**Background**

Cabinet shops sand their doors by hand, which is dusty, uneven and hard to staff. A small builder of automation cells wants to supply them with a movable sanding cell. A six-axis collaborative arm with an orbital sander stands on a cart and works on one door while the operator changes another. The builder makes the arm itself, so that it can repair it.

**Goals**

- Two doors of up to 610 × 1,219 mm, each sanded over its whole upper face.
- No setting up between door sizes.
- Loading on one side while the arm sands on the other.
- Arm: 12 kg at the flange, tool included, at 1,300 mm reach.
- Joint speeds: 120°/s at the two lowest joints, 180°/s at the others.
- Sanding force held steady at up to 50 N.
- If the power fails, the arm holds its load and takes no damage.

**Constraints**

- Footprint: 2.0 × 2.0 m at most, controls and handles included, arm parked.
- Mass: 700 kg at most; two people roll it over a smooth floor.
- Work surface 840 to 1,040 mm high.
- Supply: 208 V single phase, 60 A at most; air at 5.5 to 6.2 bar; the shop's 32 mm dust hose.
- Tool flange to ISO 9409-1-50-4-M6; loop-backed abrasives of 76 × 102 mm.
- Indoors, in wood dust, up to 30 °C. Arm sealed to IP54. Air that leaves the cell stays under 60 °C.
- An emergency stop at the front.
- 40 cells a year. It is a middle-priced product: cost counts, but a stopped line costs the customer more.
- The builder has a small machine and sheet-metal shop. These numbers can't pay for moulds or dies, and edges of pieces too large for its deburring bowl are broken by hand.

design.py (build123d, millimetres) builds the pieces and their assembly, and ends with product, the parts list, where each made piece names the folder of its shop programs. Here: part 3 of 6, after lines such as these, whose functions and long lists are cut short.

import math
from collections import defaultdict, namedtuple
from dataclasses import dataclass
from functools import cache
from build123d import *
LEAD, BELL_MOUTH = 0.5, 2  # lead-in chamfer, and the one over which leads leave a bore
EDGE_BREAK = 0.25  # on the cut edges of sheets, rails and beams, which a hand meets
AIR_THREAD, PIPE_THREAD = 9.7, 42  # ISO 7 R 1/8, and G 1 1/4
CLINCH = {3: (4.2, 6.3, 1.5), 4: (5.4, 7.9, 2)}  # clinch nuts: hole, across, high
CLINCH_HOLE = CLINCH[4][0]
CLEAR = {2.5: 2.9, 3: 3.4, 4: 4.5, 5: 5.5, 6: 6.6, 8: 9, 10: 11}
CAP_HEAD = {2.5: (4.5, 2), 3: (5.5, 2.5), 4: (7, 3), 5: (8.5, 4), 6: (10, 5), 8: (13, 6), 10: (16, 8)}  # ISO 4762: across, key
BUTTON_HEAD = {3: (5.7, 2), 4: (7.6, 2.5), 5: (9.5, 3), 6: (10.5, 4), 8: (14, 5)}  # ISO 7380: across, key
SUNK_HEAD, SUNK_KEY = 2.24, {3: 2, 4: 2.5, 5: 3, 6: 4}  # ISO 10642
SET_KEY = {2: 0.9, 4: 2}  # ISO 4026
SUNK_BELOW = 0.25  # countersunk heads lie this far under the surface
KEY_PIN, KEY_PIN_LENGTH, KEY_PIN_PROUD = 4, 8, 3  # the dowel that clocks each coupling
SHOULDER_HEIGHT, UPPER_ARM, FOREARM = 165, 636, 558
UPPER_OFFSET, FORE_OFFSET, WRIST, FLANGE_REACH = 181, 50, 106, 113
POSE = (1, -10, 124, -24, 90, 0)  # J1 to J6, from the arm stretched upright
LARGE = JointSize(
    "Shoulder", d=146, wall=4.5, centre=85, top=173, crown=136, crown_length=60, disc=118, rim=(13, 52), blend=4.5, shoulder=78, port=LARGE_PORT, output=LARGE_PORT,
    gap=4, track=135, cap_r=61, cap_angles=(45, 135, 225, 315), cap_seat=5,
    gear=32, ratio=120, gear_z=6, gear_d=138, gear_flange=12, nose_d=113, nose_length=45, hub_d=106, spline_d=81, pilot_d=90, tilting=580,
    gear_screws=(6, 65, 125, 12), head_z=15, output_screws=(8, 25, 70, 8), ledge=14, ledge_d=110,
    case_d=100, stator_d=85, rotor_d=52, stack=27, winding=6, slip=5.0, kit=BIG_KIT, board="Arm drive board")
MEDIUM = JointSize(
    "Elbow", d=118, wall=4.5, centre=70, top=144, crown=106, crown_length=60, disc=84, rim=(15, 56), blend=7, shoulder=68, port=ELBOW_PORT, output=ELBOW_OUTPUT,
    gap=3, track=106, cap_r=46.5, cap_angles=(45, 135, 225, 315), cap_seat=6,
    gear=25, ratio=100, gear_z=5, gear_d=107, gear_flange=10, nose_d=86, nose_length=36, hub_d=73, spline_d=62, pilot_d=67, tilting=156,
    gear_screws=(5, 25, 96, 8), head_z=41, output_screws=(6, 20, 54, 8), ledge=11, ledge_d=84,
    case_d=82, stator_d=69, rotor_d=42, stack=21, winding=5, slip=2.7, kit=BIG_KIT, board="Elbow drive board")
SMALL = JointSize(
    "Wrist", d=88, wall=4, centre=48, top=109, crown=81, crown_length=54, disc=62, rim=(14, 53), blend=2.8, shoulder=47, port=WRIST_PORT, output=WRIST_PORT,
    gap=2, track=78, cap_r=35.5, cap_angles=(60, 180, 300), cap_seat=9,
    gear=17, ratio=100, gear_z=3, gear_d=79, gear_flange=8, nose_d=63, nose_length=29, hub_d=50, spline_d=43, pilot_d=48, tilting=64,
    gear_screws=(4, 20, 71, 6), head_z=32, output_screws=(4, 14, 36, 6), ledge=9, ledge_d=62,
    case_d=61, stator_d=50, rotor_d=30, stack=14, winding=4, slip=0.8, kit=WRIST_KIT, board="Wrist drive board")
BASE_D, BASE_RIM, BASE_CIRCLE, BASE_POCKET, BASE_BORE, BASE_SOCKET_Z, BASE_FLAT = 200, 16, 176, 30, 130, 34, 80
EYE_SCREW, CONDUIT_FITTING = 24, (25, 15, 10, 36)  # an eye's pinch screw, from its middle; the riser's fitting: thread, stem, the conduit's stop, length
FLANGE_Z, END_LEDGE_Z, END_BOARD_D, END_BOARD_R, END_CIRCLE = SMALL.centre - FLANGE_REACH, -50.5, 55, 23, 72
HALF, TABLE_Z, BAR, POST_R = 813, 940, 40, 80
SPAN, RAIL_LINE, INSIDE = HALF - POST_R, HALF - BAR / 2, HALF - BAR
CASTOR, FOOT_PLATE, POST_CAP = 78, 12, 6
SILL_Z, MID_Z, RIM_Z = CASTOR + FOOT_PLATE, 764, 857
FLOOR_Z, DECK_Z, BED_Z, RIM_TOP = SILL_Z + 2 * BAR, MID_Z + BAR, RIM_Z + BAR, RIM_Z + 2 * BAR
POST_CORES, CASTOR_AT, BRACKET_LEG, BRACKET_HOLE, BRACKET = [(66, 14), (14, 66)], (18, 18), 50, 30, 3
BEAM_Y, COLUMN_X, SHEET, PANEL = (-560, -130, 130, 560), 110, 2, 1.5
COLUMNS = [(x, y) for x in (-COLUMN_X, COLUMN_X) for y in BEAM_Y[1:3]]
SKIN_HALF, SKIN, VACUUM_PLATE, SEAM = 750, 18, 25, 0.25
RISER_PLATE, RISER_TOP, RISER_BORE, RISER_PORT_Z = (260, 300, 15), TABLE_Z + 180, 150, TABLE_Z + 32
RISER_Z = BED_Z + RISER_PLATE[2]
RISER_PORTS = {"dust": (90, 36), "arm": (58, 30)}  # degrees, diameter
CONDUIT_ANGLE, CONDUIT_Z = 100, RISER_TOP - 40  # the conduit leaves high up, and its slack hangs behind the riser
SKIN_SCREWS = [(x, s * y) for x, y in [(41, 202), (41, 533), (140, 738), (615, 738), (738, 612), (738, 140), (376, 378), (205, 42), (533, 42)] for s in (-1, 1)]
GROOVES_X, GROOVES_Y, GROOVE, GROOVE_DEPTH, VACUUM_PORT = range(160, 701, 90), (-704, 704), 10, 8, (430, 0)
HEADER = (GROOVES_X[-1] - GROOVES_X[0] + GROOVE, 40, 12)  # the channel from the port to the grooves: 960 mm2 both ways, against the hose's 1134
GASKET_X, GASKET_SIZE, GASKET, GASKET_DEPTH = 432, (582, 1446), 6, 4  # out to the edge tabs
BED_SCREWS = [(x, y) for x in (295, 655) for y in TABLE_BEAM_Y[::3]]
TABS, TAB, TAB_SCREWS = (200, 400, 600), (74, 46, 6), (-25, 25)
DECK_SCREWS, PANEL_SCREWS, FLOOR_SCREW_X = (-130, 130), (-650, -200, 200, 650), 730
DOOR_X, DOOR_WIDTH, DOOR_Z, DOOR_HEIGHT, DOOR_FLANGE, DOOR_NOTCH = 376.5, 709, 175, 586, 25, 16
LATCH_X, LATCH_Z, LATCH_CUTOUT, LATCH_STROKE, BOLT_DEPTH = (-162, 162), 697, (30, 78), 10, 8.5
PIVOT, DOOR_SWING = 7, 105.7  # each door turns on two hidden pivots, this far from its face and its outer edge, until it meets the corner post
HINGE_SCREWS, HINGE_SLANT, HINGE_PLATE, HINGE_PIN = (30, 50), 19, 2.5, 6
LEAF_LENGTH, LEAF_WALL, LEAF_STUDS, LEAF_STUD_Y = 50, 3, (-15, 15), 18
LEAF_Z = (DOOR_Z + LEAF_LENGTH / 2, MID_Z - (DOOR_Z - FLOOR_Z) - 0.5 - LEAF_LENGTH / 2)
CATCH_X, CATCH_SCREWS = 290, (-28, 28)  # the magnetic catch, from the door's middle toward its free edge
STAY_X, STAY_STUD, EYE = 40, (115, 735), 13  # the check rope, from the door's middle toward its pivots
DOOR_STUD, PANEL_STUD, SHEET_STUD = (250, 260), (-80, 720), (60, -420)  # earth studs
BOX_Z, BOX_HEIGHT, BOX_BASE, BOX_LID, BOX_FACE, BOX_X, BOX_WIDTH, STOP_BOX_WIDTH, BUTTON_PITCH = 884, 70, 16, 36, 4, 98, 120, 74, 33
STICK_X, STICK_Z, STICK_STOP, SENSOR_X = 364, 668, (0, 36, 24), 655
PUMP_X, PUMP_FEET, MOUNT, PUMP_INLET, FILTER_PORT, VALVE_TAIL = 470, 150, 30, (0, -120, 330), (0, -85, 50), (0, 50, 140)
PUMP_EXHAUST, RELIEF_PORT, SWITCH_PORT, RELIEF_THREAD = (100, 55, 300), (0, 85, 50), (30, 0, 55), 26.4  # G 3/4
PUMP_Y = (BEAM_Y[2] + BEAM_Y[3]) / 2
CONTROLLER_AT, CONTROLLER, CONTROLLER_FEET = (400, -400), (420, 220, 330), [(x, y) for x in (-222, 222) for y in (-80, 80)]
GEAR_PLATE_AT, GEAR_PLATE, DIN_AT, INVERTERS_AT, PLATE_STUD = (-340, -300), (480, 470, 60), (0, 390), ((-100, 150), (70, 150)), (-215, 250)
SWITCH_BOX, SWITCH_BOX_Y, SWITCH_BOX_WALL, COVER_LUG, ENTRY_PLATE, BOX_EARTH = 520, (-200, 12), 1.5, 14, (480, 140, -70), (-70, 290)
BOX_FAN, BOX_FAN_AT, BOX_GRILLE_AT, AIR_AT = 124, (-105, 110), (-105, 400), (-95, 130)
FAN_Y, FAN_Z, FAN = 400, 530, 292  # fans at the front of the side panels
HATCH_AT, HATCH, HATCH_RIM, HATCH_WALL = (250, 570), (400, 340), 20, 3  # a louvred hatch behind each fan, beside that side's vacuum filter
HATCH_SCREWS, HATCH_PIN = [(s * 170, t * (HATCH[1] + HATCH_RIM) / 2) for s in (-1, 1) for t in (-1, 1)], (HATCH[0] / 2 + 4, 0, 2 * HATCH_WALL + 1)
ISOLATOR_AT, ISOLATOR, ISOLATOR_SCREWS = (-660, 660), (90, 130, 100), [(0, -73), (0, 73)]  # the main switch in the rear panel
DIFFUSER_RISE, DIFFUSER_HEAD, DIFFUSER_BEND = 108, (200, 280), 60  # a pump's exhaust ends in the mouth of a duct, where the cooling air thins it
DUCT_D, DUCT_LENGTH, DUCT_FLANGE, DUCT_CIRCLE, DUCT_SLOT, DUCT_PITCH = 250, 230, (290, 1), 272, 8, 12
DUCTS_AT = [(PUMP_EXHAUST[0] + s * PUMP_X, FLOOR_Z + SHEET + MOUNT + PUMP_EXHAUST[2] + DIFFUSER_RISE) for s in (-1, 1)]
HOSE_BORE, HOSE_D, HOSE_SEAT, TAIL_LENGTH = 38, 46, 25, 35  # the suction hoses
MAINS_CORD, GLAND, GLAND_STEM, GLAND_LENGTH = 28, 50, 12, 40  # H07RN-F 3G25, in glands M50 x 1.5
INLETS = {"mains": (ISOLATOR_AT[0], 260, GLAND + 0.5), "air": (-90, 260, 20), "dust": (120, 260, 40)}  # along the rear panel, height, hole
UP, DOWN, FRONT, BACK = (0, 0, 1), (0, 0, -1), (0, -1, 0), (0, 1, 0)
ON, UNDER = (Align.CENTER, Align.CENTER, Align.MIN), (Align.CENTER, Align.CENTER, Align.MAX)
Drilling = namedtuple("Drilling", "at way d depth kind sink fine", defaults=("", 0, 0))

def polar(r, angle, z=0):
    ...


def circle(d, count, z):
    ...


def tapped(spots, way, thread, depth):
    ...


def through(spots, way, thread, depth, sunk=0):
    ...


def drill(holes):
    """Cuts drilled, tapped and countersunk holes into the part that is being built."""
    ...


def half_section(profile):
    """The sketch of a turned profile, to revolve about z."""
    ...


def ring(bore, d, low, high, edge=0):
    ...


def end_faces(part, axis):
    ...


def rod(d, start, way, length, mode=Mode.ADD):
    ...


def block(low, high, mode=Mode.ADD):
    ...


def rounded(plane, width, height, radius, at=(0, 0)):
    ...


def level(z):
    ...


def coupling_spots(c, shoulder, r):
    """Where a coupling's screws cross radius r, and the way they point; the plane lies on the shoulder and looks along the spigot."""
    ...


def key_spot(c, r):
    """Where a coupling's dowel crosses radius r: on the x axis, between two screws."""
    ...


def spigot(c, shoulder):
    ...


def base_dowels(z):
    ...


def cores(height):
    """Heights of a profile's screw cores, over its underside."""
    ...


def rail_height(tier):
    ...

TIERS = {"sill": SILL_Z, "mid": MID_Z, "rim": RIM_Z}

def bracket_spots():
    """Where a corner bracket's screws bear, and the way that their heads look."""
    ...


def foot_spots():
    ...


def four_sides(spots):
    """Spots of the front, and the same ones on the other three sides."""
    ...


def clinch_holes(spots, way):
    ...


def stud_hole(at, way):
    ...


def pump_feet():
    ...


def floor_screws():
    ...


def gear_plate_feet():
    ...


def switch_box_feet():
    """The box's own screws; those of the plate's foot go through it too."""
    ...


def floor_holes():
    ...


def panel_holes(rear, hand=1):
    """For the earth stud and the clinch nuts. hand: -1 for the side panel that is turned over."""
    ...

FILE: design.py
def duct_holes():
    return [hole for x, z in DUCTS_AT for u, v, _ in circle(DUCT_CIRCLE, 4, 0) for hole in stud_hole((u - x, v + z, PANEL), DOWN)]


def duct_slots():
    """Two columns of slots fill a duct's end: the middle and the length of each."""
    r = DUCT_D // 2 - 5
    rows = [(v, math.floor(math.sqrt(r * r - v * v)) - 3) for v in range(DUCT_PITCH // 2 - r, r, DUCT_PITCH)]
    return [((s * (length / 2 + 3) - x, v + z), length) for x, z in DUCTS_AT for v, length in rows for s in (-1, 1)]


def panel_screws():
    return [(x, z) for x in PANEL_SCREWS for z in (FLOOR_Z - BAR / 2, MID_Z + BAR / 2)]


def panel_blank(rear):
    """Drawn flat: its y is the height over the floor."""
    with BuildSketch() as sketch:
        with Locations((0, (FLOOR_Z + MID_Z) / 2)):
            RectangleRounded(2 * SPAN - 4, MID_Z - FLOOR_Z + 70, 3)
        with Locations(*panel_screws()):
            Circle(CLEAR[5] / 2, mode=Mode.SUBTRACT)
        if rear:
            for at, length in duct_slots():
                with Locations(at):
                    SlotOverall(length, DUCT_SLOT, mode=Mode.SUBTRACT)
            with Locations((-ISOLATOR_AT[0], ISOLATOR_AT[1])):
                RectangleRounded(ISOLATOR[0] + 1, ISOLATOR[1] + 1, 6, mode=Mode.SUBTRACT)
            for x, z, d in INLETS.values():
                with Locations((-x, z)):
                    Circle(d / 2, mode=Mode.SUBTRACT)
        else:
            for at, size in (((-FAN_Y, FAN_Z), (FAN, FAN)), (HATCH_AT, HATCH)):
                with Locations(at):
                    Rectangle(*size, mode=Mode.SUBTRACT)
            with Locations(*[(x, FLOOR_Z - BAR / 2) for x in BEAM_Y]):
                Circle(8, mode=Mode.SUBTRACT)
    return sketch.sketch


def make_panel(rear):
    """The holes for clinch parts keep their sharp edges."""
    with BuildPart() as part:
        extrude(panel_blank(rear), PANEL)
        chamfer([edge for face in end_faces(part, Axis.Z) for edge in face.edges()], EDGE_BREAK)
        drill(panel_holes(rear) + duct_holes() * rear)
    return part.part


def make_hatch_frame():
    """It lies on the panel's face, z = 0. The blocks at the ends of its pin stop the hatch when it stands square."""
    (width, height), (x, _, z) = HATCH, HATCH_PIN
    with BuildPart() as part:
        extrude(rounded(Plane.XY, width + 2 * HATCH_RIM, height + 2 * HATCH_RIM, 5), HATCH_WALL)
        Box(width - 0.6, height - 0.6, 8, align=UNDER)
        Box(width - 6, height - 6, 20, mode=Mode.SUBTRACT)
        for y in (-height / 2, height / 2 - 20):
            block((x - 1, y, 0), (x + 10, y + 20, z + 9))
        rod(4, (x, -height / 2, z), BACK, height)
        drill(through([(u, v, HATCH_WALL) for u, v in HATCH_SCREWS], DOWN, 4, HATCH_WALL))
    return part.part


def make_hatch():
    (width, height), (x, _, z) = HATCH, HATCH_PIN
    knuckle = height / 2 - 20.3
    with BuildPart() as part:
        block((-width / 2, -height / 2, HATCH_WALL), (width / 2, height / 2, 2 * HATCH_WALL))
        block((width / 2, -knuckle, HATCH_WALL + 1), (x, knuckle, 2 * HATCH_WALL))
        rod(7.4, (x, -knuckle, z), BACK, 2 * knuckle)
        rod(4.2, (x, -knuckle, z), BACK, 2 * knuckle, Mode.SUBTRACT)
        block((6 - width / 2, -40, HATCH_WALL), (10 - width / 2, 40, z + 9))  # grip
        with GridLocations(174, 34, 2, 9):  # no more louvres, so that enough air goes by the duct and thins the pump's exhaust
            Box(164, 9, 6 * HATCH_WALL, mode=Mode.SUBTRACT)
    return part.part


def door_holes(side):
    """For the flush studs of the earth wire, the check rope and the two hinge leaves. side: 1 if the pivots are on the right."""
    on_face = [hole for x, z in (DOOR_STUD, STAY_STUD) for hole in stud_hole((side * x, 0, z), BACK)]
    return on_face + [hole for z in LEAF_Z for up in LEAF_STUDS for hole in stud_hole((side * DOOR_WIDTH / 2, LEAF_STUD_Y, z + up), (-side, 0, 0))]


def make_door(side):
    """Its face lies on y = 0, at its height over the floor."""
    with BuildPart() as part:
        with BuildSketch(level(DOOR_Z)):
            with Locations((0, DOOR_FLANGE)):
                RectangleRounded(DOOR_WIDTH, 2 * DOOR_FLANGE, 2 * SHEET)
                RectangleRounded(DOOR_WIDTH - 2 * SHEET, 2 * (DOOR_FLANGE - SHEET), SHEET, mode=Mode.SUBTRACT)
                Rectangle(2 * DOOR_WIDTH, 2 * DOOR_FLANGE, align=(Align.CENTER, Align.MIN), mode=Mode.SUBTRACT)
        extrude(amount=DOOR_HEIGHT)
        cut_faces = ShapeList([*end_faces(part, Axis.Z), *part.faces().group_by(Axis.Y)[-1]])
        chamfer(cut_faces.edges(), EDGE_BREAK)
        with BuildSketch(Plane.XZ):
            with Locations(*[(x, LATCH_Z) for x in LATCH_X]):
                Rectangle(*LATCH_CUTOUT)
            with Locations((0, DOOR_Z + DOOR_HEIGHT)):
                SlotCenterToCenter(DOOR_NOTCH, DOOR_NOTCH, rotation=90)
        extrude(amount=-SHEET, mode=Mode.SUBTRACT)
        drill(door_holes(side))
    return part.part


def make_stay_eye():
    with BuildPart() as part:
        revolve(half_section([*shank(6, 10), (3, 0), (8, 0), (6, 6), (0, 6)]), Axis.Z)
        with Locations(Plane.YZ), Locations((0, EYE)):
            Torus(8, 2.5)
    return part.part


def make_hinge_fixed():
    """A pivot pin on a plate, which lies on the rail along +x."""
    collar, r = DOOR_Z - FLOOR_Z, HINGE_PIN / 2
    with BuildPart() as part:
        with BuildSketch(), Locations((HINGE_SCREWS[1] / 2, 0)):
            SlotCenterToCenter(HINGE_SCREWS[1], 12)
        extrude(amount=HINGE_PLATE)
        revolve(half_section([(0, 0), (4.5, 0), (4.5, collar), (r, collar), (r, collar + 20, LEAD), (0, collar + 20)]), Axis.Z)
        drill(through([(x, 0, 0) for x in HINGE_SCREWS], UP, 5, HINGE_PLATE))
    return part.part


def make_hinge_leaf():
    """About the middle of its knuckle; it lies against the door's flange, toward +x."""
    flange = PIVOT - SHEET
    with BuildPart() as part:
        Cylinder(flange - 0.2, LEAF_LENGTH)
        block((flange - LEAF_WALL, 0, -LEAF_LENGTH / 2), (flange, DOOR_FLANGE - PIVOT, LEAF_LENGTH / 2))
        Cylinder(HINGE_PIN / 2 + 0.05, LEAF_LENGTH, mode=Mode.SUBTRACT)
        drill(through([(flange, LEAF_STUD_Y - PIVOT, z) for z in LEAF_STUDS], (-1, 0, 0), 4, LEAF_WALL))
    return part.part


def make_door_catch():
    """On the sill rail's middle line; the shut door lies against its magnet."""
    with BuildPart() as part:
        extrude(rounded(Plane.XY, 2 * CATCH_SCREWS[1] + 14, 18, 3), HINGE_PLATE)
        block((-18, SHEET - BAR / 2, 0), (18, 9, 18))
        drill(through([(x, 0, 0) for x in CATCH_SCREWS], UP, 5, HINGE_PLATE))
    return part.part


def make_latch_body():
    w, h = (size / 2 - 0.1 for size in LATCH_CUTOUT)
    with BuildPart() as part:
        block((-w, -2, -h), (w, 16, h))
        block((-w - 3, SHEET, -h - 3), (w + 3, SHEET + 2, h + 3))
        block((-w - 0.5, -1.2, -8), (w + 0.5, -0.1, 8))  # barbs before the door
        block((-10, -2, -31), (10, 14.5, 31), Mode.SUBTRACT)
        rod(6.1, (0, BOLT_DEPTH, 0), UP, h, Mode.SUBTRACT)
    return part.part


def make_latch_slide():
    with BuildPart() as part:
        block((-9.9, -1, LATCH_STROKE - 31), (9.9, 14.4, 31))
        block((-8, -1, 0), (8, 12.4, 26), Mode.SUBTRACT)  # finger pocket
        block((-8, 1.5, -10), (8, 12.4, 0), Mode.SUBTRACT)  # the fingertip goes behind this lip, pushes the slide down and pulls the door
        rod(6, (0, BOLT_DEPTH, 31), UP, MID_Z + 4.5 - LATCH_Z - 31)
    return part.part


# ================================================================ table
def half_table():
    with BuildSketch() as sketch:
        with Locations((SEAM, 0)):
            Rectangle(SKIN_HALF - SEAM, 2 * SKIN_HALF, align=(Align.MIN, Align.CENTER))
        fillet(sketch.vertices().group_by(Axis.X)[-1], 10)
    return sketch.sketch


def skin_holes():
    return through([(x, y, SKIN) for x, y in SKIN_SCREWS], DOWN, 4, SKIN, 2)


def make_skin():
    """Porous fibreboard: the vacuum draws through it."""
    with BuildPart() as part:
        extrude(half_table(), SKIN)
        rod(BASE_D + 2, (0, 0, 0), UP, SKIN, Mode.SUBTRACT)
        drill(skin_holes())
    return part.part


def tab_planes():
    """The tabs' places on the three outer edges of a vacuum plate, looking outward."""
    z = VACUUM_PLATE / 2
    spots = [((SKIN_HALF, s * t, z), (1, 0, 0)) for s in (-1, 1) for t in TABS] + [((t, s * SKIN_HALF, z), (0, s, 0)) for s in (-1, 1) for t in TABS]
    return [Plane(at, x_dir=Vector(UP).cross(Vector(out)), z_dir=out) for at, out in spots]


def vacuum_plate_holes():
    return through([(x, y, VACUUM_PLATE) for x, y in BED_SCREWS], DOWN, 6, VACUUM_PLATE, SUNK_HEAD) + [Drilling((x, y, VACUUM_PLATE), DOWN, 2.8, 19) for x, y in SKIN_SCREWS]


def tab_pilots():
    return [Drilling(tuple(plane.from_local_coords((x, 0, 0))), tuple(-plane.z_dir), 2.8, 25) for plane in tab_planes() for x in TAB_SCREWS]


def gasket_outline(z):
    with BuildSketch(level(z)) as sketch:
        with Locations((GASKET_X, 0)):
            RectangleRounded(GASKET_SIZE[0] + GASKET, GASKET_SIZE[1] + GASKET, 15 + GASKET / 2)
            RectangleRounded(GASKET_SIZE[0] - GASKET, GASKET_SIZE[1] - GASKET, 15 - GASKET / 2, mode=Mode.SUBTRACT)
    return sketch.sketch


def header_outline():
    return rounded(level(VACUUM_PLATE), *HEADER[:2], 6, VACUUM_PORT)


def make_vacuum_plate():
    with BuildPart() as part:
        extrude(half_table(), VACUUM_PLATE)
        extrude(rounded(Plane.XY, RISER_PLATE[0] + 4, RISER_PLATE[1] + 4, 10), VACUUM_PLATE, mode=Mode.SUBTRACT)
        with BuildSketch(level(VACUUM_PLATE)):
            with Locations(*[(x, 0) for x in GROOVES_X]):
                SlotCenterToCenter(GROOVES_Y[-1] - GROOVES_Y[0], GROOVE, rotation=90)
            with Locations(*[(VACUUM_PORT[0], y) for y in GROOVES_Y]):
                SlotCenterToCenter(GROOVES_X[-1] - GROOVES_X[0], GROOVE)
        extrude(amount=-GROOVE_DEPTH, mode=Mode.SUBTRACT)
        extrude(header_outline(), -HEADER[2], mode=Mode.SUBTRACT)
        extrude(gasket_outline(VACUUM_PLATE), -GASKET_DEPTH, mode=Mode.SUBTRACT)
        rod(38, (*VACUUM_PORT, 0), UP, VACUUM_PLATE, Mode.SUBTRACT)
        drill(vacuum_plate_holes() + tab_pilots())
    return part.part


def make_gasket():
    with BuildPart() as part:
        extrude(gasket_outline(VACUUM_PLATE - GASKET_DEPTH), GASKET_DEPTH + 1.5)
    return part.part


def make_hose_tail():
    top, r = VACUUM_PLATE - HEADER[2], HOSE_BORE / 2
    with BuildPart() as part:
        revolve(half_section([(15, -TAIL_LENGTH), (r, -TAIL_LENGTH, 1), (r, -4), (30, -4), (30, 0), (18.9, 0), (18.9, top, 1), (15, top)]), Axis.Z)
    return part.part


def tab_holes():
    return through([(x, 0, TAB[2]) for x in TAB_SCREWS], DOWN, 4, TAB[2], 2)


def make_tab():
    with BuildPart() as part:
        extrude(rounded(Plane.XY, TAB[0], TAB[1], 2, (0, TAB[1] / 2 - 11)), TAB[2])
        drill(tab_holes())
    return part.part


def riser_plate_holes():
    top = RISER_PLATE[2]
    return through(circle(BASE_CIRCLE, 6, top), DOWN, 10, top) + through([(x, y, top) for x, y in COLUMNS], DOWN, 8, top)


def make_riser_plate():
    with BuildPart() as part:
        extrude(rounded(Plane.XY, *RISER_PLATE[:2], 10), RISER_PLATE[2])
        rod(140, (0, 0, 0), UP, RISER_PLATE[2], Mode.SUBTRACT)
        drill(riser_plate_holes())
    return part.part


RISER_LENGTH = RISER_TOP - RISER_Z


def riser_profile():
    return ring(RISER_BORE, BASE_D, 0, RISER_LENGTH, 1)


def riser_holes():
    return [*tapped(circle(BASE_CIRCLE, 6, 0), UP, 10, 24), *tapped(circle(BASE_CIRCLE, 4, RISER_LENGTH), DOWN, 10, 24),
            *[Drilling(at, DOWN, 6, 6.5, "ream") for at in base_dowels(RISER_LENGTH)],
            *tapped([polar(BASE_D / 2, CONDUIT_ANGLE, CONDUIT_Z - RISER_Z)], polar(-1, CONDUIT_ANGLE), CONDUIT_FITTING[0], 30),
            *[Drilling(polar(BASE_D / 2, a, RISER_PORT_Z - RISER_Z), polar(-1, a), d, 30) for a, d in RISER_PORTS.values()]]


def make_riser():
    with BuildPart() as part:
        revolve(half_section(riser_profile()), Axis.Z)
        drill(riser_holes())
    return part.part


# ================================================================ controls
def button_boxes():
    return [(-BOX_X, BOX_WIDTH), (0, STOP_BOX_WIDTH), (BOX_X, BOX_WIDTH)]


def lid_screws(width):
    return [(s * (width / 2 - 7), t * (BOX_HEIGHT / 2 - 9)) for s in (-1, 1) for t in (-1, 1)]


def box_buttons(width):
    return [0] if width == STOP_BOX_WIDTH else [-BUTTON_PITCH / 2, BUTTON_PITCH / 2]


def box_room(width, z):
    with BuildSketch(level(z)) as sketch:
        Rectangle(width - 5, BOX_HEIGHT - 5)
        with Locations(*lid_screws(width)):
            RectangleRounded(11, 15, 1, mode=Mode.SUBTRACT)
    return sketch.sketch


def make_box_base(width):
    """Its back lies on z = 0, and y is up."""
    core = RIM_Z + BAR / 2 - BOX_Z
    with BuildPart() as part:
        extrude(rounded(Plane.XY, width, BOX_HEIGHT, 4), BOX_BASE)
        extrude(box_room(width, 3), BOX_BASE, mode=Mode.SUBTRACT)
        drill(through([(s * (width / 2 - 14), core, 0) for s in (-1, 1)], UP, 5, 3) + [Drilling((0, core, 0), UP, 8, 4)])
        drill([Drilling((x, y, BOX_BASE), DOWN, 2.4, 12) for x, y in lid_screws(width)])
    return part.part


def make_box_lid(width):
    with BuildPart() as part:
        extrude(rounded(Plane.XY, width, BOX_HEIGHT, 4), BOX_LID)
        chamfer(part.edges().group_by(Axis.Z)[-1], 1)
        extrude(box_room(width, 0), BOX_LID - BOX_FACE, mode=Mode.SUBTRACT)
        for x in box_buttons(width):
            rod(22.5, (x, 0, 0), UP, BOX_LID, Mode.SUBTRACT)  # IEC 60947-5-1, 22 mm
        for x, y in lid_screws(width):
            rod(3.4, (x, y, 0), UP, BOX_LID, Mode.SUBTRACT)
            rod(6.4, (x, y, BOX_LID), DOWN, 8, Mode.SUBTRACT)
    return part.part


def make_button_body(d):
    """Bezel, threaded neck and contact block of a 22 mm switch; the panel's face is z = 0."""
    with BuildPart() as part:
        revolve(half_section([(0, -30), (9.5, -30), (9.5, -12), (11, -12), (11, 0), (d / 2, 0), (d / 2, 9, 1.5), (11.1, 9), (11.1, 4), (0, 4)]), Axis.Z)
    return part.part


def make_button_nut():
    with BuildPart() as part:
        revolve(half_section(ring(22, 28, -BOX_FACE - 6, -BOX_FACE, LEAD)), Axis.Z)
    return part.part


def make_button():
    with BuildPart() as part:
        revolve(half_section(ring(0, 22, 4, 12, 1)), Axis.Z)
    return part.part


def make_mushroom(d):
    with BuildPart() as part:
        revolve(half_section([(0, 4), (11, 4), (11, 16), (d / 2, 18), (d / 2, 32, 3), (0, 33)]), Axis.Z)
    return part.part


def make_stick():
    """The hand controller, with a pocket for its magnet."""
    with BuildPart() as part:
        extrude(rounded(Plane.XY, 56, 136, 26), 24)
        fillet(part.edges().group_by(Axis.Z)[-1], 5)
        with Locations((0, -12, 24)), GridLocations(22, 20, 2, 2):
            Cylinder(7, 1.5, align=ON)
        block((-7, -54, 24), (7, -40, 25))
        rod(25.1, (0, 0, 0), UP, 5, Mode.SUBTRACT)
        rod(16, STICK_STOP, DOWN, 14, Mode.SUBTRACT)
    return part.part


def make_magnet():
    with BuildPart() as part:
        rod(25, (0, 0, 0), UP, 5)
    return part.part


def make_stick_collar():
    with BuildPart() as part:
        revolve(half_section([(0, -14), (8, -14), (8, 0), (20, 0), (20, 9, 2), (11.1, 9), (11.1, 4), (0, 4)]), Axis.Z)
    return part.part


def make_sensor():
    """A laser distance sensor that looks along +y over the table."""
    with BuildPart() as part:
        extrude(rounded(Plane.XY, 44, 30, 3, (0, 8)), 18)
        block((-10, 22, 6), (10, 23, 15), Mode.SUBTRACT)
        drill(through([(x, 0, 18) for x in (-15, 15)], DOWN, 3, 18))
    return part.part


def make_sensor_guard():
    with BuildPart() as part:
        extrude(rounded(Plane.XY, 130, 36, 3), 20)
        block((-23, -9, 2), (23, 18, 20), Mode.SUBTRACT)
        drill(through([(x, 0, 2) for x in (-15, 15)], DOWN, 3, 2))
    return part.part


# ================================================================ inside the cabinet
def make_pump():
    """Claw stage and motor in line along y, on two foot bars."""
    feet_y, (x, y, z) = BEAM_Y[3] - PUMP_Y, PUMP_EXHAUST
    with BuildPart() as part:
        for foot in (-feet_y, feet_y):
            block((-PUMP_FEET - 25, foot - 25, 0), (PUMP_FEET + 25, foot + 25, 8))
            block((-80, foot - 25, 8), (80, foot + 25, 110))
        extrude(rounded(Plane.XZ, 260, 270, 50, (0, 165)), 300)
        rod(150, (0, 0, 165), BACK, 60)
        rod(200, (0, 60, 165), BACK, 300)
        block((-50, 120, 250), (50, 220, 298))
        rod(18, (0, 170, 298), UP, 12)
        rod(54, (x, -5, z - 45), BACK, y + 35)  # outlet elbow
        rod(50, PUMP_EXHAUST, DOWN, 45)
        rod(PIPE_THREAD, PUMP_EXHAUST, DOWN, 22, Mode.SUBTRACT)
        rod(70, PUMP_INLET, DOWN, 40)
        rod(PIPE_THREAD, PUMP_INLET, DOWN, 30, Mode.SUBTRACT)
        drill(through([(x, y, 8) for x in (-PUMP_FEET, PUMP_FEET) for y in (-feet_y, feet_y)], DOWN, 6, 8))
    return part.part

def make_diffuser():
    """A union, a lagged bend and a perforated head, which blows across the duct and not along it."""
    (start, end), knee = DIFFUSER_HEAD, DIFFUSER_RISE - DIFFUSER_BEND
    with BuildPart() as part:
        rod(PIPE_THREAD, (0, 0, 0), DOWN, 18)
        extrude(hexagon(65, 0), 16)
        rod(70, (0, start, DIFFUSER_RISE), BACK, end - start)
        for d, low, mode in ((60, 0, Mode.ADD), (34, -18, Mode.SUBTRACT)):
            with BuildLine(Plane.YZ):
                Line((0, low), (0, knee))
                RadiusArc((0, knee), (DIFFUSER_BEND, DIFFUSER_RISE), DIFFUSER_BEND)
                Line((DIFFUSER_BEND, DIFFUSER_RISE), (start + 5, DIFFUSER_RISE))
            with BuildSketch(level(low)):
                Circle(d / 2)
            sweep(mode=mode)
        rod(67, (0, start + 1.5, DIFFUSER_RISE), BACK, end - start - 3, Mode.SUBTRACT)
        with Locations(*[Plane((0, y, DIFFUSER_RISE), z_dir=BACK) for y in range(start + 14, end - 10, 13)]), PolarLocations(34, 10):
            Cylinder(3, 8, rotation=(0, 90, 0), mode=Mode.SUBTRACT)
    return part.part


def make_duct():
    (flange, thick), r = DUCT_FLANGE, DUCT_D / 2
    with BuildPart() as part:
        revolve(half_section([(r - 0.8, 0), (flange / 2, 0), (flange / 2, -thick), (r, -thick), (r, -DUCT_LENGTH), (r - 0.8, -DUCT_LENGTH)]), Axis.Z)
        drill(through(circle(DUCT_CIRCLE, 4, 0), DOWN, 4, thick))
    return part.part


def make_hose_end():
    """The soft cuff of a suction hose, pushed over a tail whose tip is z = 0."""
    with BuildPart() as part:
        revolve(half_section(ring(HOSE_BORE - 0.4, HOSE_D, -HOSE_SEAT, 0)), Axis.Z)
    return part.part


def make_hose_clip():
    middle = -HOSE_SEAT / 2
    with BuildPart() as part:
        rod(HOSE_D + 1, (0, 0, middle - 6), UP, 12)
        rod(10, (-10, -HOSE_D / 2 - 4, middle), (1, 0, 0), 20)  # the worm's housing
        rod(HOSE_D - 0.6, (0, 0, middle - 6), UP, 12, Mode.SUBTRACT)
    return part.part


def make_pump_mount():
    with BuildPart() as part:
        revolve(half_section([(0, -12), (3, -12), (3, 0), (20, 0), (20, MOUNT), (3, MOUNT), (3, MOUNT - 10), (0, MOUNT - 10)]), Axis.Z)
    return part.part


def make_filter():
    with BuildPart() as part:
        revolve(half_section([(0, -20), (21, -20), (21, 0), (30, 0), (30, 15), (72, 15, 6), (72, 110), (77, 110), (77, 120), (70, 120), (70, 170, 15), (0, 170)]), Axis.Z)
        rod(56, FILTER_PORT, BACK, 30)
        rod(PIPE_THREAD, FILTER_PORT, BACK, 24, Mode.SUBTRACT)
        rod(38, RELIEF_PORT, FRONT, 30)
        rod(RELIEF_THREAD, RELIEF_PORT, FRONT, 18, Mode.SUBTRACT)
    return part.part


def make_fitting(thread, d, length):
    """A relief valve or a vacuum switch: threaded stem, hexagon and round body."""
    with BuildPart() as part:
        rod(thread, (0, 0, 0), DOWN, 10)
        extrude(hexagon(d, 0), 10)
        revolve(half_section(ring(0, d - 1, 0, length, 2)), Axis.Z)
    return part.part


def make_vacuum_valve():
    """Along z from its threaded end, its coil toward +y."""
    with BuildPart() as part:
        rod(PIPE_THREAD, (0, 0, -18), UP, 18)
        extrude(rounded(Plane.XY, 60, 60, 8), 70)
        rod(PIPE_THREAD, (0, 0, 70), UP, VALVE_TAIL[2] - 70 + 23)  # the angled hose tail
        rod(HOSE_BORE, VALVE_TAIL, FRONT, VALVE_TAIL[1])
        rod(40, (0, 30, 35), BACK, 50)
        rod(AIR_THREAD, SWITCH_PORT, (-1, 0, 0), 13, Mode.SUBTRACT)
    return part.part


def make_controller():
    width, depth, height = CONTROLLER
    with BuildPart() as part:
        extrude(rounded(Plane.XY, width, depth, 10), height)
        block((-width / 2 - 24, -95, 0), (width / 2 + 24, 95, SHEET))
        block((-70, -10, height), (70, 10, height + 40))
        block((-55, -10, height), (55, 10, height + 26), Mode.SUBTRACT)
        with Locations(Plane.XZ.offset(depth / 2)), Locations((-110, 100)), GridLocations(0, 14, 1, 8):
            Box(120, 6, 4, mode=Mode.SUBTRACT)
        drill(through([(x, y, SHEET) for x, y in CONTROLLER_FEET], DOWN, 4, SHEET))
    return part.part


EARTH_LUG, DIN_RAIL = 0.8, 470
DIN_SCREWS, INVERTER_SCREWS, AIR_SCREWS = [(-200, 0), (0, 0), (200, 0)], [(0, -122), (0, 122)], [(-60, 62), (60, 62)]


def gear_plate_holes():
    spots = [(x + u, 0, z + v) for (x, z), screws in ((DIN_AT, DIN_SCREWS), *[(at, INVERTER_SCREWS) for at in INVERTERS_AT]) for u, v in screws]
    return clinch_holes(spots, BACK) + stud_hole((PLATE_STUD[0], SHEET, PLATE_STUD[1]), FRONT)


def make_gear_plate():
    """The switchgear's mounting plate: its face lies on y = 0, and its foot points to -y."""
    width, height, foot = GEAR_PLATE
    with BuildPart() as part:
        with BuildSketch(Plane.YZ) as sketch:
            Polygon((-foot, 0), (SHEET, 0), (SHEET, height), (0, height), (0, SHEET), (-foot, SHEET), align=None)
            for knee, radius in (((SHEET, 0, 0), 2 * SHEET), ((0, SHEET, 0), SHEET)):
                fillet(sketch.vertices().sort_by_distance(knee)[0], radius)
        extrude(amount=width / 2, both=True)
        drill(through([(x, y, SHEET) for x, y in gear_plate_feet()], DOWN, 4, SHEET) + gear_plate_holes())
    return part.part


BOX_MIDDLE, BOX_ROOF = SWITCH_BOX / 2 - SWITCH_BOX_WALL, SWITCH_BOX - SWITCH_BOX_WALL


def cover_spots(y):
    reach = (SWITCH_BOX - COVER_LUG) / 2 - SWITCH_BOX_WALL
    return [(s * reach, y, BOX_MIDDLE + t * reach) for s in (-1, 1) for t in (-1, 1)]


def switch_box_holes():
    """The threads for the cover, and the rivet nuts that carry the air unit."""
    return tapped(cover_spots(SWITCH_BOX_Y[0]), BACK, 5, 10) + tapped([(SWITCH_BOX / 2, AIR_AT[0] + u, AIR_AT[1] + v) for u, v in AIR_SCREWS], (-1, 0, 0), 4, 6)


def make_switch_box():
    (front, back), wall = SWITCH_BOX_Y, SWITCH_BOX_WALL
    with BuildPart() as part:
        extrude(rounded(Plane.XZ.offset(-back), SWITCH_BOX, SWITCH_BOX, 2 * wall, (0, BOX_MIDDLE)), back - front)
        extrude(rounded(Plane.XZ.offset(wall - back), SWITCH_BOX - 2 * wall, SWITCH_BOX - 2 * wall, wall, (0, BOX_MIDDLE)), back - front, mode=Mode.SUBTRACT)
        for hole in switch_box_holes():
            extrude(rounded(Plane(hole.at, z_dir=hole.way), COVER_LUG + 1, COVER_LUG + 1, wall), hole.depth + 2)
            rod(hole.d, hole.at, hole.way, hole.depth, Mode.SUBTRACT)
        for side, (y, z) in ((-1, BOX_FAN_AT), (1, BOX_GRILLE_AT)):
            with Locations((side * SWITCH_BOX / 2, y, z)):
                Box(4 * wall, BOX_FAN, BOX_FAN, mode=Mode.SUBTRACT)
        extrude(entry_outline(BOX_ROOF, 0), -wall, mode=Mode.SUBTRACT)
        rod(10, (wall - SWITCH_BOX / 2, *BOX_EARTH), (1, 0, 0), 10)  # earth bolt
        drill(through([(x, y, 0) for x, y in gear_plate_feet() + switch_box_feet()], DOWN, 4, wall))
    return part.part


def make_switch_box_cover():
    face, wall = Plane.XZ.offset(-SWITCH_BOX_Y[0]), SWITCH_BOX_WALL  # its foamed-in gasket is not drawn
    with BuildPart() as part:
        extrude(rounded(face.offset(wall), SWITCH_BOX + 4, SWITCH_BOX + 4, 5, (0, BOX_MIDDLE)), -10)
        extrude(rounded(face, SWITCH_BOX + 1, SWITCH_BOX + 1, 5 - wall, (0, BOX_MIDDLE)), -10, mode=Mode.SUBTRACT)
        split(bisect_by=level(0.5 - wall))  # no lip below, where the box stands on the floor
        drill(through(cover_spots(SWITCH_BOX_Y[0] - wall), BACK, 5, wall))
    return part.part


def make_din_rail():
    """EN 60715, 35 x 7.5."""
    with BuildPart() as part:
        block((-DIN_RAIL / 2, -13.5, 0), (DIN_RAIL / 2, 13.5, 7.5))
        block((-DIN_RAIL / 2, -17.5, 6.5), (DIN_RAIL / 2, 17.5, 7.5))
        block((-DIN_RAIL / 2, -12.5, 1), (DIN_RAIL / 2, 12.5, 7.5), Mode.SUBTRACT)
        drill(through([(x, y, 1) for x, y in DIN_SCREWS], DOWN, 4, 1))
    return part.part


# Along the rail, and width.
DIN_UNITS = {"Earth block": (-192, 72), "Main breaker": (-126, 54), "Contactor": (-62, 70), "Left pump breaker": (-7, 36), "Right pump breaker": (31, 36),
             "Control breaker": (69, 36), "Power supply": (109, 40), "Safety relay": (142, 22.5), "Thermostat": (164, 17.5), "Terminal block": (203, 56)}
WIRE = {2.5: 3.6, 6: 4.8, 10: 6.1, 25: 8.7}  # single wires: mm2, and the diameter over their insulation
EARTHED = ("Side panel-2", "left pump", "Rear panel-1", "right pump", "Side panel-1", "Deck-1", "Floor-1", "Left door-1", "Door-1")
SIGNALS = ("left switch", "left valve", "sensor 2", "sensor 1", "right valve", "right switch", "controller", "right fan", "left fan", "left buttons", "sensor 0", "right buttons")
# Each cable leaves through the box's roof, straight over its terminals: along the rail, out from the plate, and its diameter.
ENTRIES = {"mains": (DIN_UNITS["Main breaker"][0], 35, MAINS_CORD), "controller supply": (DIN_UNITS["Control breaker"][0] - 9, 14, 8.5),
           "controller stop": (DIN_UNITS["Safety relay"][0], 14, 4), "stop button": (DIN_UNITS["Safety relay"][0], 28, 4),
           **{f"{side} motor": (x, 120, 10) for side, (x, _) in zip(("left", "right"), INVERTERS_AT)},
           **{name: (DIN_UNITS["Earth block"][0] - 28 + 14 * (k % 3), 14 + 14 * (k // 3), WIRE[10 if "pump" in name else 6]) for k, name in enumerate(EARTHED)},
           **{name: (DIN_UNITS["Terminal block"][0] - 21 + 14 * (k % 4), 10 + 11 * (k // 4), 7 if "fan" in name else 4) for k, name in enumerate(SIGNALS)}}


def entry_outline(z, lap):
    length, width, y = ENTRY_PLATE
    return rounded(level(z), length + 2 * lap, width + 2 * lap, 6 + lap, (0, y))


def make_entry_plate():
    with BuildPart() as part:
        extrude(entry_outline(BOX_ROOF, 5), 4)
        extrude(entry_outline(BOX_ROOF, 0), -SWITCH_BOX_WALL)
        extrude(entry_outline(BOX_ROOF - SWITCH_BOX_WALL, 1), -2)
        for x, depth, d in ENTRIES.values():
            rod(d + 0.2, (x, -depth, BOX_ROOF - 5), UP, 10, Mode.SUBTRACT)
    return part.part


def make_din_unit(name):
    w = DIN_UNITS[name][1] / 2
    with BuildPart() as part:
        block((-w, -45, 4), (w, 45, 55))
        block((-w, -22, 55), (w, 22, 75))
        block((-w, -17.6, 6.4), (w, 17.6, 7.5), Mode.SUBTRACT)
        block((-w, -17, 4), (w, 17, 6.4), Mode.SUBTRACT)
    return part.part


def make_inverter():
    with BuildPart() as part:
        block((-70, -130, 0), (70, 130, SHEET))
        extrude(rounded(Plane.XY, 140, 220, 6), 150)
        block((-30, 30, 150), (30, 90, 154))
        drill(through([(x, y, SHEET) for x, y in INVERTER_SCREWS], DOWN, 4, SHEET))
    return part.part


def make_air_unit():
    """Shut-off valve, filter with drain, regulator with gauge and the sander's valve, on one bracket."""
    with BuildPart() as part:
        block((-75, 0, 0), (75, 72, SHEET))
        block((-90, 0, SHEET), (90, 44, 50))
        rod(38, (-25, 0, 27), FRONT, 80)
        rod(34, (20, 44, 29), BACK, 45)
        rod(40, (20, 22, 50), UP, 18)
        drill(through([(x, y, SHEET) for x, y in AIR_SCREWS], DOWN, 4, SHEET))
    return part.part


def isolator_entries():
    """The threads for its glands: below, where the cord arrives, and behind."""
    _, height, depth = ISOLATOR
    return tapped([(0, -height / 2, 35 - depth)], BACK, GLAND, GLAND_STEM + 2) + tapped([(0, 0, -depth)], UP, GLAND, GLAND_STEM + 2)


def make_isolator():
    """An enclosed switch, let into the panel, whose outer face is z = 0."""
    width, height, depth = ISOLATOR
    with BuildPart() as part:
        extrude(rounded(Plane.XY, width, height, 6), -depth)
        extrude(rounded(Plane.XY, width + 14, height + 32, 6), 3)
        for hole in isolator_entries():
            rod(hole.d, hole.at, hole.way, hole.depth, Mode.SUBTRACT)
        drill(through([(x, y, 3) for x, y in ISOLATOR_SCREWS], DOWN, 4, 3))
    return part.part


def make_isolator_handle():
    with BuildPart() as part:
        rod(64, (0, 0, 3), UP, 8)
        extrude(rounded(level(11), 14, 62, 5), 16)
        rod(8, (-10, 20, 19), (1, 0, 0), 20, Mode.SUBTRACT)  # for a padlock
    return part.part


def make_vent(size, depth):
    """A filter fan, or the shallow outlet grille that goes with it."""
    w = size / 2 - 0.1
    with BuildPart() as part:
        extrude(rounded(Plane.XY, size + 31, size + 31, 6), 3)
        block((-w, -w, -18), (w, w, 0))
        rod(size - 12, (0, 0, 0), DOWN, depth)
        block((-w - 0.8, -15, -PANEL - 2), (w + 0.8, 15, -PANEL - 0.1))  # barbs behind the sheet
        rod(size - 20, (0, 0, 0), DOWN, depth, Mode.SUBTRACT)
        with GridLocations(0, 20, 1, (size - 24) // 20):
            Box(size - 24, 12, 3, align=ON, mode=Mode.SUBTRACT)
    return part.part


def make_grommet(d, sheet=PANEL, wall=3):
    with BuildPart() as part:
        revolve(half_section(ring(d - 2 * wall, d + 4, -sheet - 2, 2, LEAD)), Axis.Z)
        revolve(half_section(ring(d, d + 8, -sheet, 0)), Axis.Z, mode=Mode.SUBTRACT)
    return part.part


def make_earth_lug():
    with BuildPart() as part:
        revolve(half_section(ring(4.3, 9, 0, EARTH_LUG)), Axis.Z)
        block((-2, -7, 0), (2, -3.5, EARTH_LUG))
        block((-2.5, -12, 0), (2.5, -7, 7))  # crimp barrel
    return part.part


# ================================================================ fasteners
def hexagon(across, z):
    with BuildSketch(level(z)) as sketch:
        RegularPolygon(across / 2, 6, major_radius=False)
    return sketch.sketch


def shank(d, length):
    return [(0, -length), (d / 2, -length, d / 10)]


def make_cap_screw(d, length):
    head, key = CAP_HEAD[d]
    with BuildPart() as part:
        revolve(half_section([*shank(d, length), (d / 2, 0), (head / 2, 0), (head / 2, d, d / 10), (0, d)]), Axis.Z)
        extrude(hexagon(key, d), -0.55 * d, mode=Mode.SUBTRACT)
    return part.part


def make_button_screw(d, length):
    head, key = BUTTON_HEAD[d]
    with BuildPart() as part:
        revolve(half_section([*shank(d, length), (d / 2, 0), (head / 2, 0), (head / 2, 0.1 * d), (0.39 * head, 0.36 * d), (0.62 * key, 0.55 * d), (0, 0.55 * d)]), Axis.Z)
        extrude(hexagon(key, 0.55 * d), -0.33 * d, mode=Mode.SUBTRACT)
    return part.part


def make_sunk_screw(d, length):
    with BuildPart() as part:
        revolve(half_section([*shank(d, length), (d / 2, -0.62 * d), (SUNK_HEAD * d / 2, 0), (0, 0)]), Axis.Z)
        extrude(hexagon(SUNK_KEY[d], 0), -0.44 * d, mode=Mode.SUBTRACT)
    return part.part


def make_set_screw(d, length):
    with BuildPart() as part:
        revolve(half_section([*shank(d, length), (d / 2, 0), (0, 0)]), Axis.Z)
        extrude(hexagon(SET_KEY[d], 0), -0.39 * length, mode=Mode.SUBTRACT)
    return part.part


def make_wood_screw(d, length):
    with BuildPart() as part:
        revolve(half_section([(0, -length), (0.15, -length), (d / 2, 1.2 * d - length), (d / 2, -d / 2), (d, 0), (0, 0)]), Axis.Z)
        extrude(hexagon(0.7 * d, 0), -0.44 * d, mode=Mode.SUBTRACT)
    return part.part


def make_tapping_screw(d, length):
    with BuildPart() as part:
        revolve(half_section([(0, -length), (d / 10, -length), (d / 2, 0.8 * d - length), (d / 2, 0), (0.95 * d, 0), (0.95 * d, 0.48 * d), (0.63 * d, 0.83 * d), (0, 0.83 * d)]), Axis.Z)
        extrude(hexagon(0.7 * d, 0.83 * d), -0.45 * d, mode=Mode.SUBTRACT)
    return part.part


def make_lock_nut():
    with BuildPart() as part:
        extrude(hexagon(7, 0), 3.2)
        revolve(half_section([(0, 3.2), (3.3, 3.2), (2.8, 5), (0, 5)]), Axis.Z)
        rod(4, (0, 0, 0), UP, 5, Mode.SUBTRACT)
    return part.part


def make_clinch_nut(thread):
    hole, d, height = CLINCH[thread]
    with BuildPart() as part:
        revolve(half_section([(thread / 2, -0.9), (hole / 2, -0.9), (hole / 2, 0), (d / 2, 0), (d / 2, height), (thread / 2, height)]), Axis.Z)
    return part.part


def make_stud(length):
    with BuildPart() as part:
        revolve(half_section([(0, 0), (2, 0), (2, length, 0.45), (0, length)]), Axis.Z)
    return part.part


def make_dowel(d, length):
    with BuildPart() as part:
        revolve(half_section(ring(0, d, 0, length, d / 10)), Axis.Z)
    return part.part


def make_gland():
    with BuildPart() as part:
        extrude(hexagon(GLAND + 10, 0), 8)
        extrude(hexagon(GLAND + 10, 14), 18)
        revolve(half_section([(0, -GLAND_STEM), (GLAND / 2, -GLAND_STEM, 1), (GLAND / 2, GLAND_LENGTH, 5), (0, GLAND_LENGTH)]), Axis.Z)
        rod(MAINS_CORD + 0.2, (0, 0, -GLAND_STEM), UP, GLAND_STEM + GLAND_LENGTH, Mode.SUBTRACT)
    return part.part


def make_gland_nut():
    with BuildPart() as part:
        extrude(hexagon(GLAND + 10, 0), 7)
        rod(GLAND, (0, 0, 0), UP, 7, Mode.SUBTRACT)
    return part.part


# ================================================================ places, joins and order of assembly
PLACES, BODIES = defaultdict(list), defaultdict(list, frame=[])
JOINS, JOINTS, STOPS, COUPLES, DRIVES, SPRINGS, SCREWS, EARTHS = [], [], [], [], [], [], {}, {}
STANDARDS = {"Cap": "ISO4762 M", "Button": "ISO7380 M", "Sunk": "ISO10642 M", "Wood": "WOOD ", "Tapping": "TAPPING "}
LINKS = ("frame", "shoulder", "upper arm", "forearm", "wrist 1", "wrist 2", "end module")
AXES = ("J1 base", "J2 shoulder", "J3 elbow", "J4 wrist 1", "J5 wrist 2", "J6 flange")


def facing(at, z_dir, x_dir=None):
    return Plane(at, x_dir=x_dir, z_dir=z_dir).location


@dataclass
class Site:
    """A frame of reference on one body, in which copies are placed."""

    frame: Location
    body: str = "frame"

    def __mul__(self, shift):
        return Site(self.frame * shift, self.body)

    def on(self, body):
        return Site(self.frame, body)

    def point(self, at=(0, 0, 0)):
        return [round(v, 4) for v in (self.frame * Pos(*at)).position]

    def way(self, way=UP):
        return [round(v, 7) for v in (self.frame * Pos(*way)).position - self.frame.position]

    def place(self, piece, at=(0, 0, 0)):
        PLACES[piece].append(self.frame * Pos(*at))
        BODIES[self.body].append(f"{piece}-{len(PLACES[piece])}")
        return BODIES[self.body][-1]

    def put(self, copies, way=UP, travel=60):
        return {"put": [copies] if isinstance(copies, str) else copies, "from": self.way(way), "travel": travel}

    def screws(self, kind, d, length, spots, way=UP, travel=0):
        """Places screws whose heads look along way, and gives the step that drives them. Those that go into metal get medium thread locker."""
        size = f"{STANDARDS[kind]}{d}x{length}"
        piece = f"{kind} screw {size.split()[1]}"
        SCREWS[piece] = {"bought": size}
        below = SUNK_BELOW if kind in ("Sunk", "Wood") else 0
        return self.put([(self * facing(at, way)).place(piece, (0, 0, -below)) for at in spots], way, travel or length + 2)

    def key_pin(self, c, spigot):
        """The dowel in a spigot whose shoulder is this site's z = 0."""
        pin = self * facing(key_spot(c, c.seat / 2 + KEY_PIN_PROUD - KEY_PIN_LENGTH), (1, 0, 0))
        return pin.put(join(pin.place(f"Dowel {KEY_PIN}x{KEY_PIN_LENGTH}"), spigot, "press"), UP, 12)

    def opened(self, piece, at=(0, 0, 0)):
        """A ring that is sprung or stretched into its groove."""
        return {"put": [self.place(piece, at)], "in_place": "opened"}

    def coupling(self, c, band):
        """The screws and the band of a coupling whose shoulder is this site's z = 0."""
        steps = [self.screws("Sunk", c.screw, c.screw_length, [at], tuple(-Vector(way))) for at, way in coupling_spots(c, Plane.XY, c.neck / 2)]
        return [*steps, self.opened(band)]  # the band waits on the link, and is rolled over the screws

    def via(self, at, way):
        return [self.body, self.point(at), self.way(Vector(way).normalized())]


def group(name, steps, site, way=UP, travel=60):
    return [{"group": name, "steps": steps}, site.put("@" + name, way, travel)]


def join(a, b, how):
    JOINS.append([a, b, how])
    return a


WORLD = Site(Location())
SIDES = [(WORLD * Rot(0, 0, 90 * k), side) for k, side in enumerate(("front", "side", "rear", "side"))]
CORNERS = [site * Pos(SPAN, SPAN, 0) for site, _ in SIDES]
FOOT = WORLD * Pos(0, 0, RISER_TOP)
BASE_SOCKET = FOOT * facing((0, BASE_FLAT, BASE_SOCKET_Z), BACK, (1, 0, 0))
SHOULDER = (FOOT * Rot(0, 0, POSE[0])).on(LINKS[1])
UPPER = (SHOULDER * Pos(0, 0, SHOULDER_HEIGHT) * Rot(0, POSE[1], 0) * Pos(0, -UPPER_OFFSET, 0)).on(LINKS[2])
FORE = (UPPER * Pos(0, UPPER_OFFSET - FORE_OFFSET, UPPER_ARM) * Rot(0, POSE[2], 0)).on(LINKS[3])
WRIST_1 = (FORE * Pos(0, -WRIST, FOREARM) * Rot(0, POSE[3], 0)).on(LINKS[4])
WRIST_2 = (WRIST_1 * Pos(0, 0, WRIST) * Rot(0, 0, POSE[4])).on(LINKS[5])
END = (WRIST_2 * facing((0, -SMALL.centre, 0), BACK, UP) * Rot(0, 0, POSE[5])).on(LINKS[6])
TOOL = END * Pos(0, 0, FLANGE_Z)
WEAR_RING = WORLD.on(UPPER.body) * facing((-116, -112, 1425), (0, -0.41, 0.91))  # on the conduit
CONDUIT_PORT = WORLD * facing(polar(BASE_D / 2, CONDUIT_ANGLE, CONDUIT_Z), polar(1, CONDUIT_ANGLE), UP)
# Each joint's frame on the link that carries its housing, and on the link that its output drives.
HOUSINGS = (SHOULDER * facing((0, 0, SHOULDER_HEIGHT - LARGE.centre), UP, FRONT), UPPER * facing((0, LARGE.centre, 0), FRONT, UP),
            UPPER * facing((0, MEDIUM.centre, UPPER_ARM), FRONT, DOWN), FORE * facing((0, -SMALL.centre, FOREARM), BACK, DOWN),
            WRIST_1 * facing((0, 0, SMALL.centre), DOWN, BACK), WRIST_2 * facing((0, -SMALL.centre, 0), BACK, DOWN))
OUTPUTS = (FOOT * Pos(0, 0, SHOULDER_HEIGHT - LARGE.centre), SHOULDER * facing((0, LARGE.centre - UPPER_OFFSET, SHOULDER_HEIGHT), FRONT, UP),
           FORE * facing((0, FORE_OFFSET - UPPER_OFFSET + MEDIUM.centre, 0), FRONT, UP), WRIST_1 * facing((0, WRIST - SMALL.centre, 0), BACK, DOWN),
           WRIST_2 * facing((0, 0, SMALL.centre - WRIST), DOWN, BACK), END)
SENSES = (1, -1, -1, 1, -1, 1)  # whether a joint's angle counts about its housing's z or against it


def build_tier(tier):
    """Four rails between the posts, and the brackets inside the corners."""
    z, height, steps = TIERS[tier], rail_height(tier), []
    for site, side in SIDES:
        name = "Mid rail" if tier == "mid" and side != "front" else f"{side.capitalize()} {tier} rail"
        steps.append(site.put(site.place(name, (0, -RAIL_LINE, z)), FRONT))
    for corner in CORNERS:
        steps.append(corner.put(corner.place("Corner bracket" if height > BAR else "Narrow bracket", (0, 0, z)), polar(-1, 45)))
        steps += [corner.screws("Button", 6, 12, [(x, y, z + core) for core in cores(height)], way) for (x, y), way in bracket_spots()]
    return steps


def build_beams(piece, places, z, height):
    steps = [WORLD.put([WORLD.place(piece, (0, y, z)) for y in places], UP, 100)]
    return steps + [site.screws("Button", 8, 60, [(x, -HALF, z + core) for x in places for core in cores(height)], FRONT) for site, _ in SIDES[1::2]]


def build_studs(site, sheet, holes, grip):
    """Flush studs in a sheet: the steps that press them in, and those that put their nuts on."""
    mouths = [site * facing(hole.at, hole.way) for hole in holes]
    return ([mouth.put(join(mouth.place("Clinch stud"), sheet, "press"), DOWN, 16) for mouth in mouths], [mouth.put(mouth.place("Lock nut", (0, 0, grip)), UP, 16) for mouth in mouths])


def build_sheet(site, piece, holes, thickness=SHEET, turned=False):
    """A sheet with its clinch nuts pressed in from behind, and its earth stud with lug and nut; gives the sheet and the steps."""
    sheet = (site * Pos(0, 0, thickness) * Rot(0, 180, 0) if turned else site).place(piece)
    steps = [site.put(sheet)]
    for hole in holes:
        mouth = site * facing(hole.at, hole.way, (1, 0, 0))
        back = mouth * Pos(0, 0, thickness)
        if hole.d == CLINCH_HOLE:
            steps.append(back.put(join(back.place("Clinch nut"), sheet, "press"), UP, 10))
        else:
            EARTHS[sheet] = back
            steps += [mouth.put(join(mouth.place("Earth stud"), sheet, "press"), DOWN, 12), back.put(back.place("Earth lug"), UP, 12), back.put(back.place("Lock nut", (0, 0, EARTH_LUG)), UP, 12)]
    return sheet, steps


def build_underframe():
    steps = [WORLD.put([corner.place("Corner post", (0, 0, SILL_Z)) for corner in CORNERS]), *build_tier("sill"), *build_beams("Floor beam", BEAM_Y, SILL_Z, 2 * BAR)]
    for corner in CORNERS:
        steps += [corner.put(corner.place("Foot plate", (0, 0, CASTOR)), DOWN), corner.screws("Cap", 6, 20, [(x, y, CASTOR) for x, y in foot_spots()], DOWN),
                  corner.put((corner * Pos(*CASTOR_AT) * Rot(0, 0, 45)).place("Castor"), DOWN, 20)]
    posts = four_sides([(0, -RAIL_LINE)])
    _, aside = build_sheet(WORLD * Pos(0, 0, FLOOR_Z), "Floor", floor_holes())
    return steps + [
        *group("floor", aside, WORLD, UP, 800), WORLD.screws("Button", 5, 10, [(x, y, FLOOR_Z + SHEET) for x, y in floor_screws()]),
        WORLD.put([WORLD.place("Column", (x, y, FLOOR_Z + SHEET)) for x, y in COLUMNS] + [WORLD.place("Centre post", (x, y, FLOOR_Z)) for x, y in posts]),
        WORLD.screws("Cap", 8, 100, [(x, y, SILL_Z) for x, y in COLUMNS + posts], DOWN)]


PUMPS = [WORLD * Pos(s * PUMP_X, PUMP_Y, FLOOR_Z + SHEET + MOUNT) for s in (-1, 1)]
VALVES = [pump * Pos(*PUMP_INLET) * facing(FILTER_PORT, FRONT, (1, 0, 0)) for pump in PUMPS]
CONTROL = WORLD * Pos(*CONTROLLER_AT, FLOOR_Z + SHEET)
VACUUM_SWITCHES = [valve * facing(SWITCH_PORT, (1, 0, 0)) for valve in VALVES]
SWITCHGEAR = WORLD * Pos(*GEAR_PLATE_AT, FLOOR_Z + SHEET + SWITCH_BOX_WALL)
DIN, *INVERTERS = (SWITCHGEAR * facing((x, 0, z), FRONT, (1, 0, 0)) for x, z in (DIN_AT, *INVERTERS_AT))
AIR, BOX_OUTLET, BOX_INTAKE = (SWITCHGEAR * facing((s * SWITCH_BOX / 2, *at), (s, 0, 0), (0, s, 0)) for s, at in ((1, AIR_AT), (1, BOX_GRILLE_AT), (-1, BOX_FAN_AT)))


def build_hose_end(tip, tail):
    cuff = join(tip.place("Suction hose cuff"), tail, "press")
    return [tip.put(cuff, UP, 30), tip.put(join(tip.place("Hose clip"), cuff, "clamp"), UP, 30)]


def build_equipment():
    z, valves = FLOOR_Z + SHEET, [valve.place("Vacuum valve") for valve in VALVES]
    return [WORLD.put([WORLD.place("Pump mount", (x, y, z)) for x, y in pump_feet()]), WORLD.put([pump.place("Vacuum pump") for pump in PUMPS], UP, 800),
            WORLD.screws("Cap", 6, 16, [(x, y, z + MOUNT + 8) for x, y in pump_feet()]), WORLD.put([pump.place("Exhaust diffuser", PUMP_EXHAUST) for pump in PUMPS]),
            WORLD.put([pump.place("Vacuum filter", PUMP_INLET) for pump in PUMPS]),
            WORLD.put([(pump * Pos(*PUMP_INLET) * facing(RELIEF_PORT, BACK)).place("Relief valve") for pump in PUMPS], BACK, 30),
            WORLD.put(valves, FRONT, 30), WORLD.put([switch.place("Vacuum switch") for switch in VACUUM_SWITCHES], (1, 0, 0), 30),
            *[step for site, valve in zip(VALVES, valves) for step in build_hose_end(site * facing(VALVE_TAIL, BACK, (1, 0, 0)), valve)],
            CONTROL.put(CONTROL.place("Controller"), UP, 800), CONTROL.screws("Button", 4, 6, [(x, y, SHEET) for x, y in CONTROLLER_FEET]), *build_switch_box()]
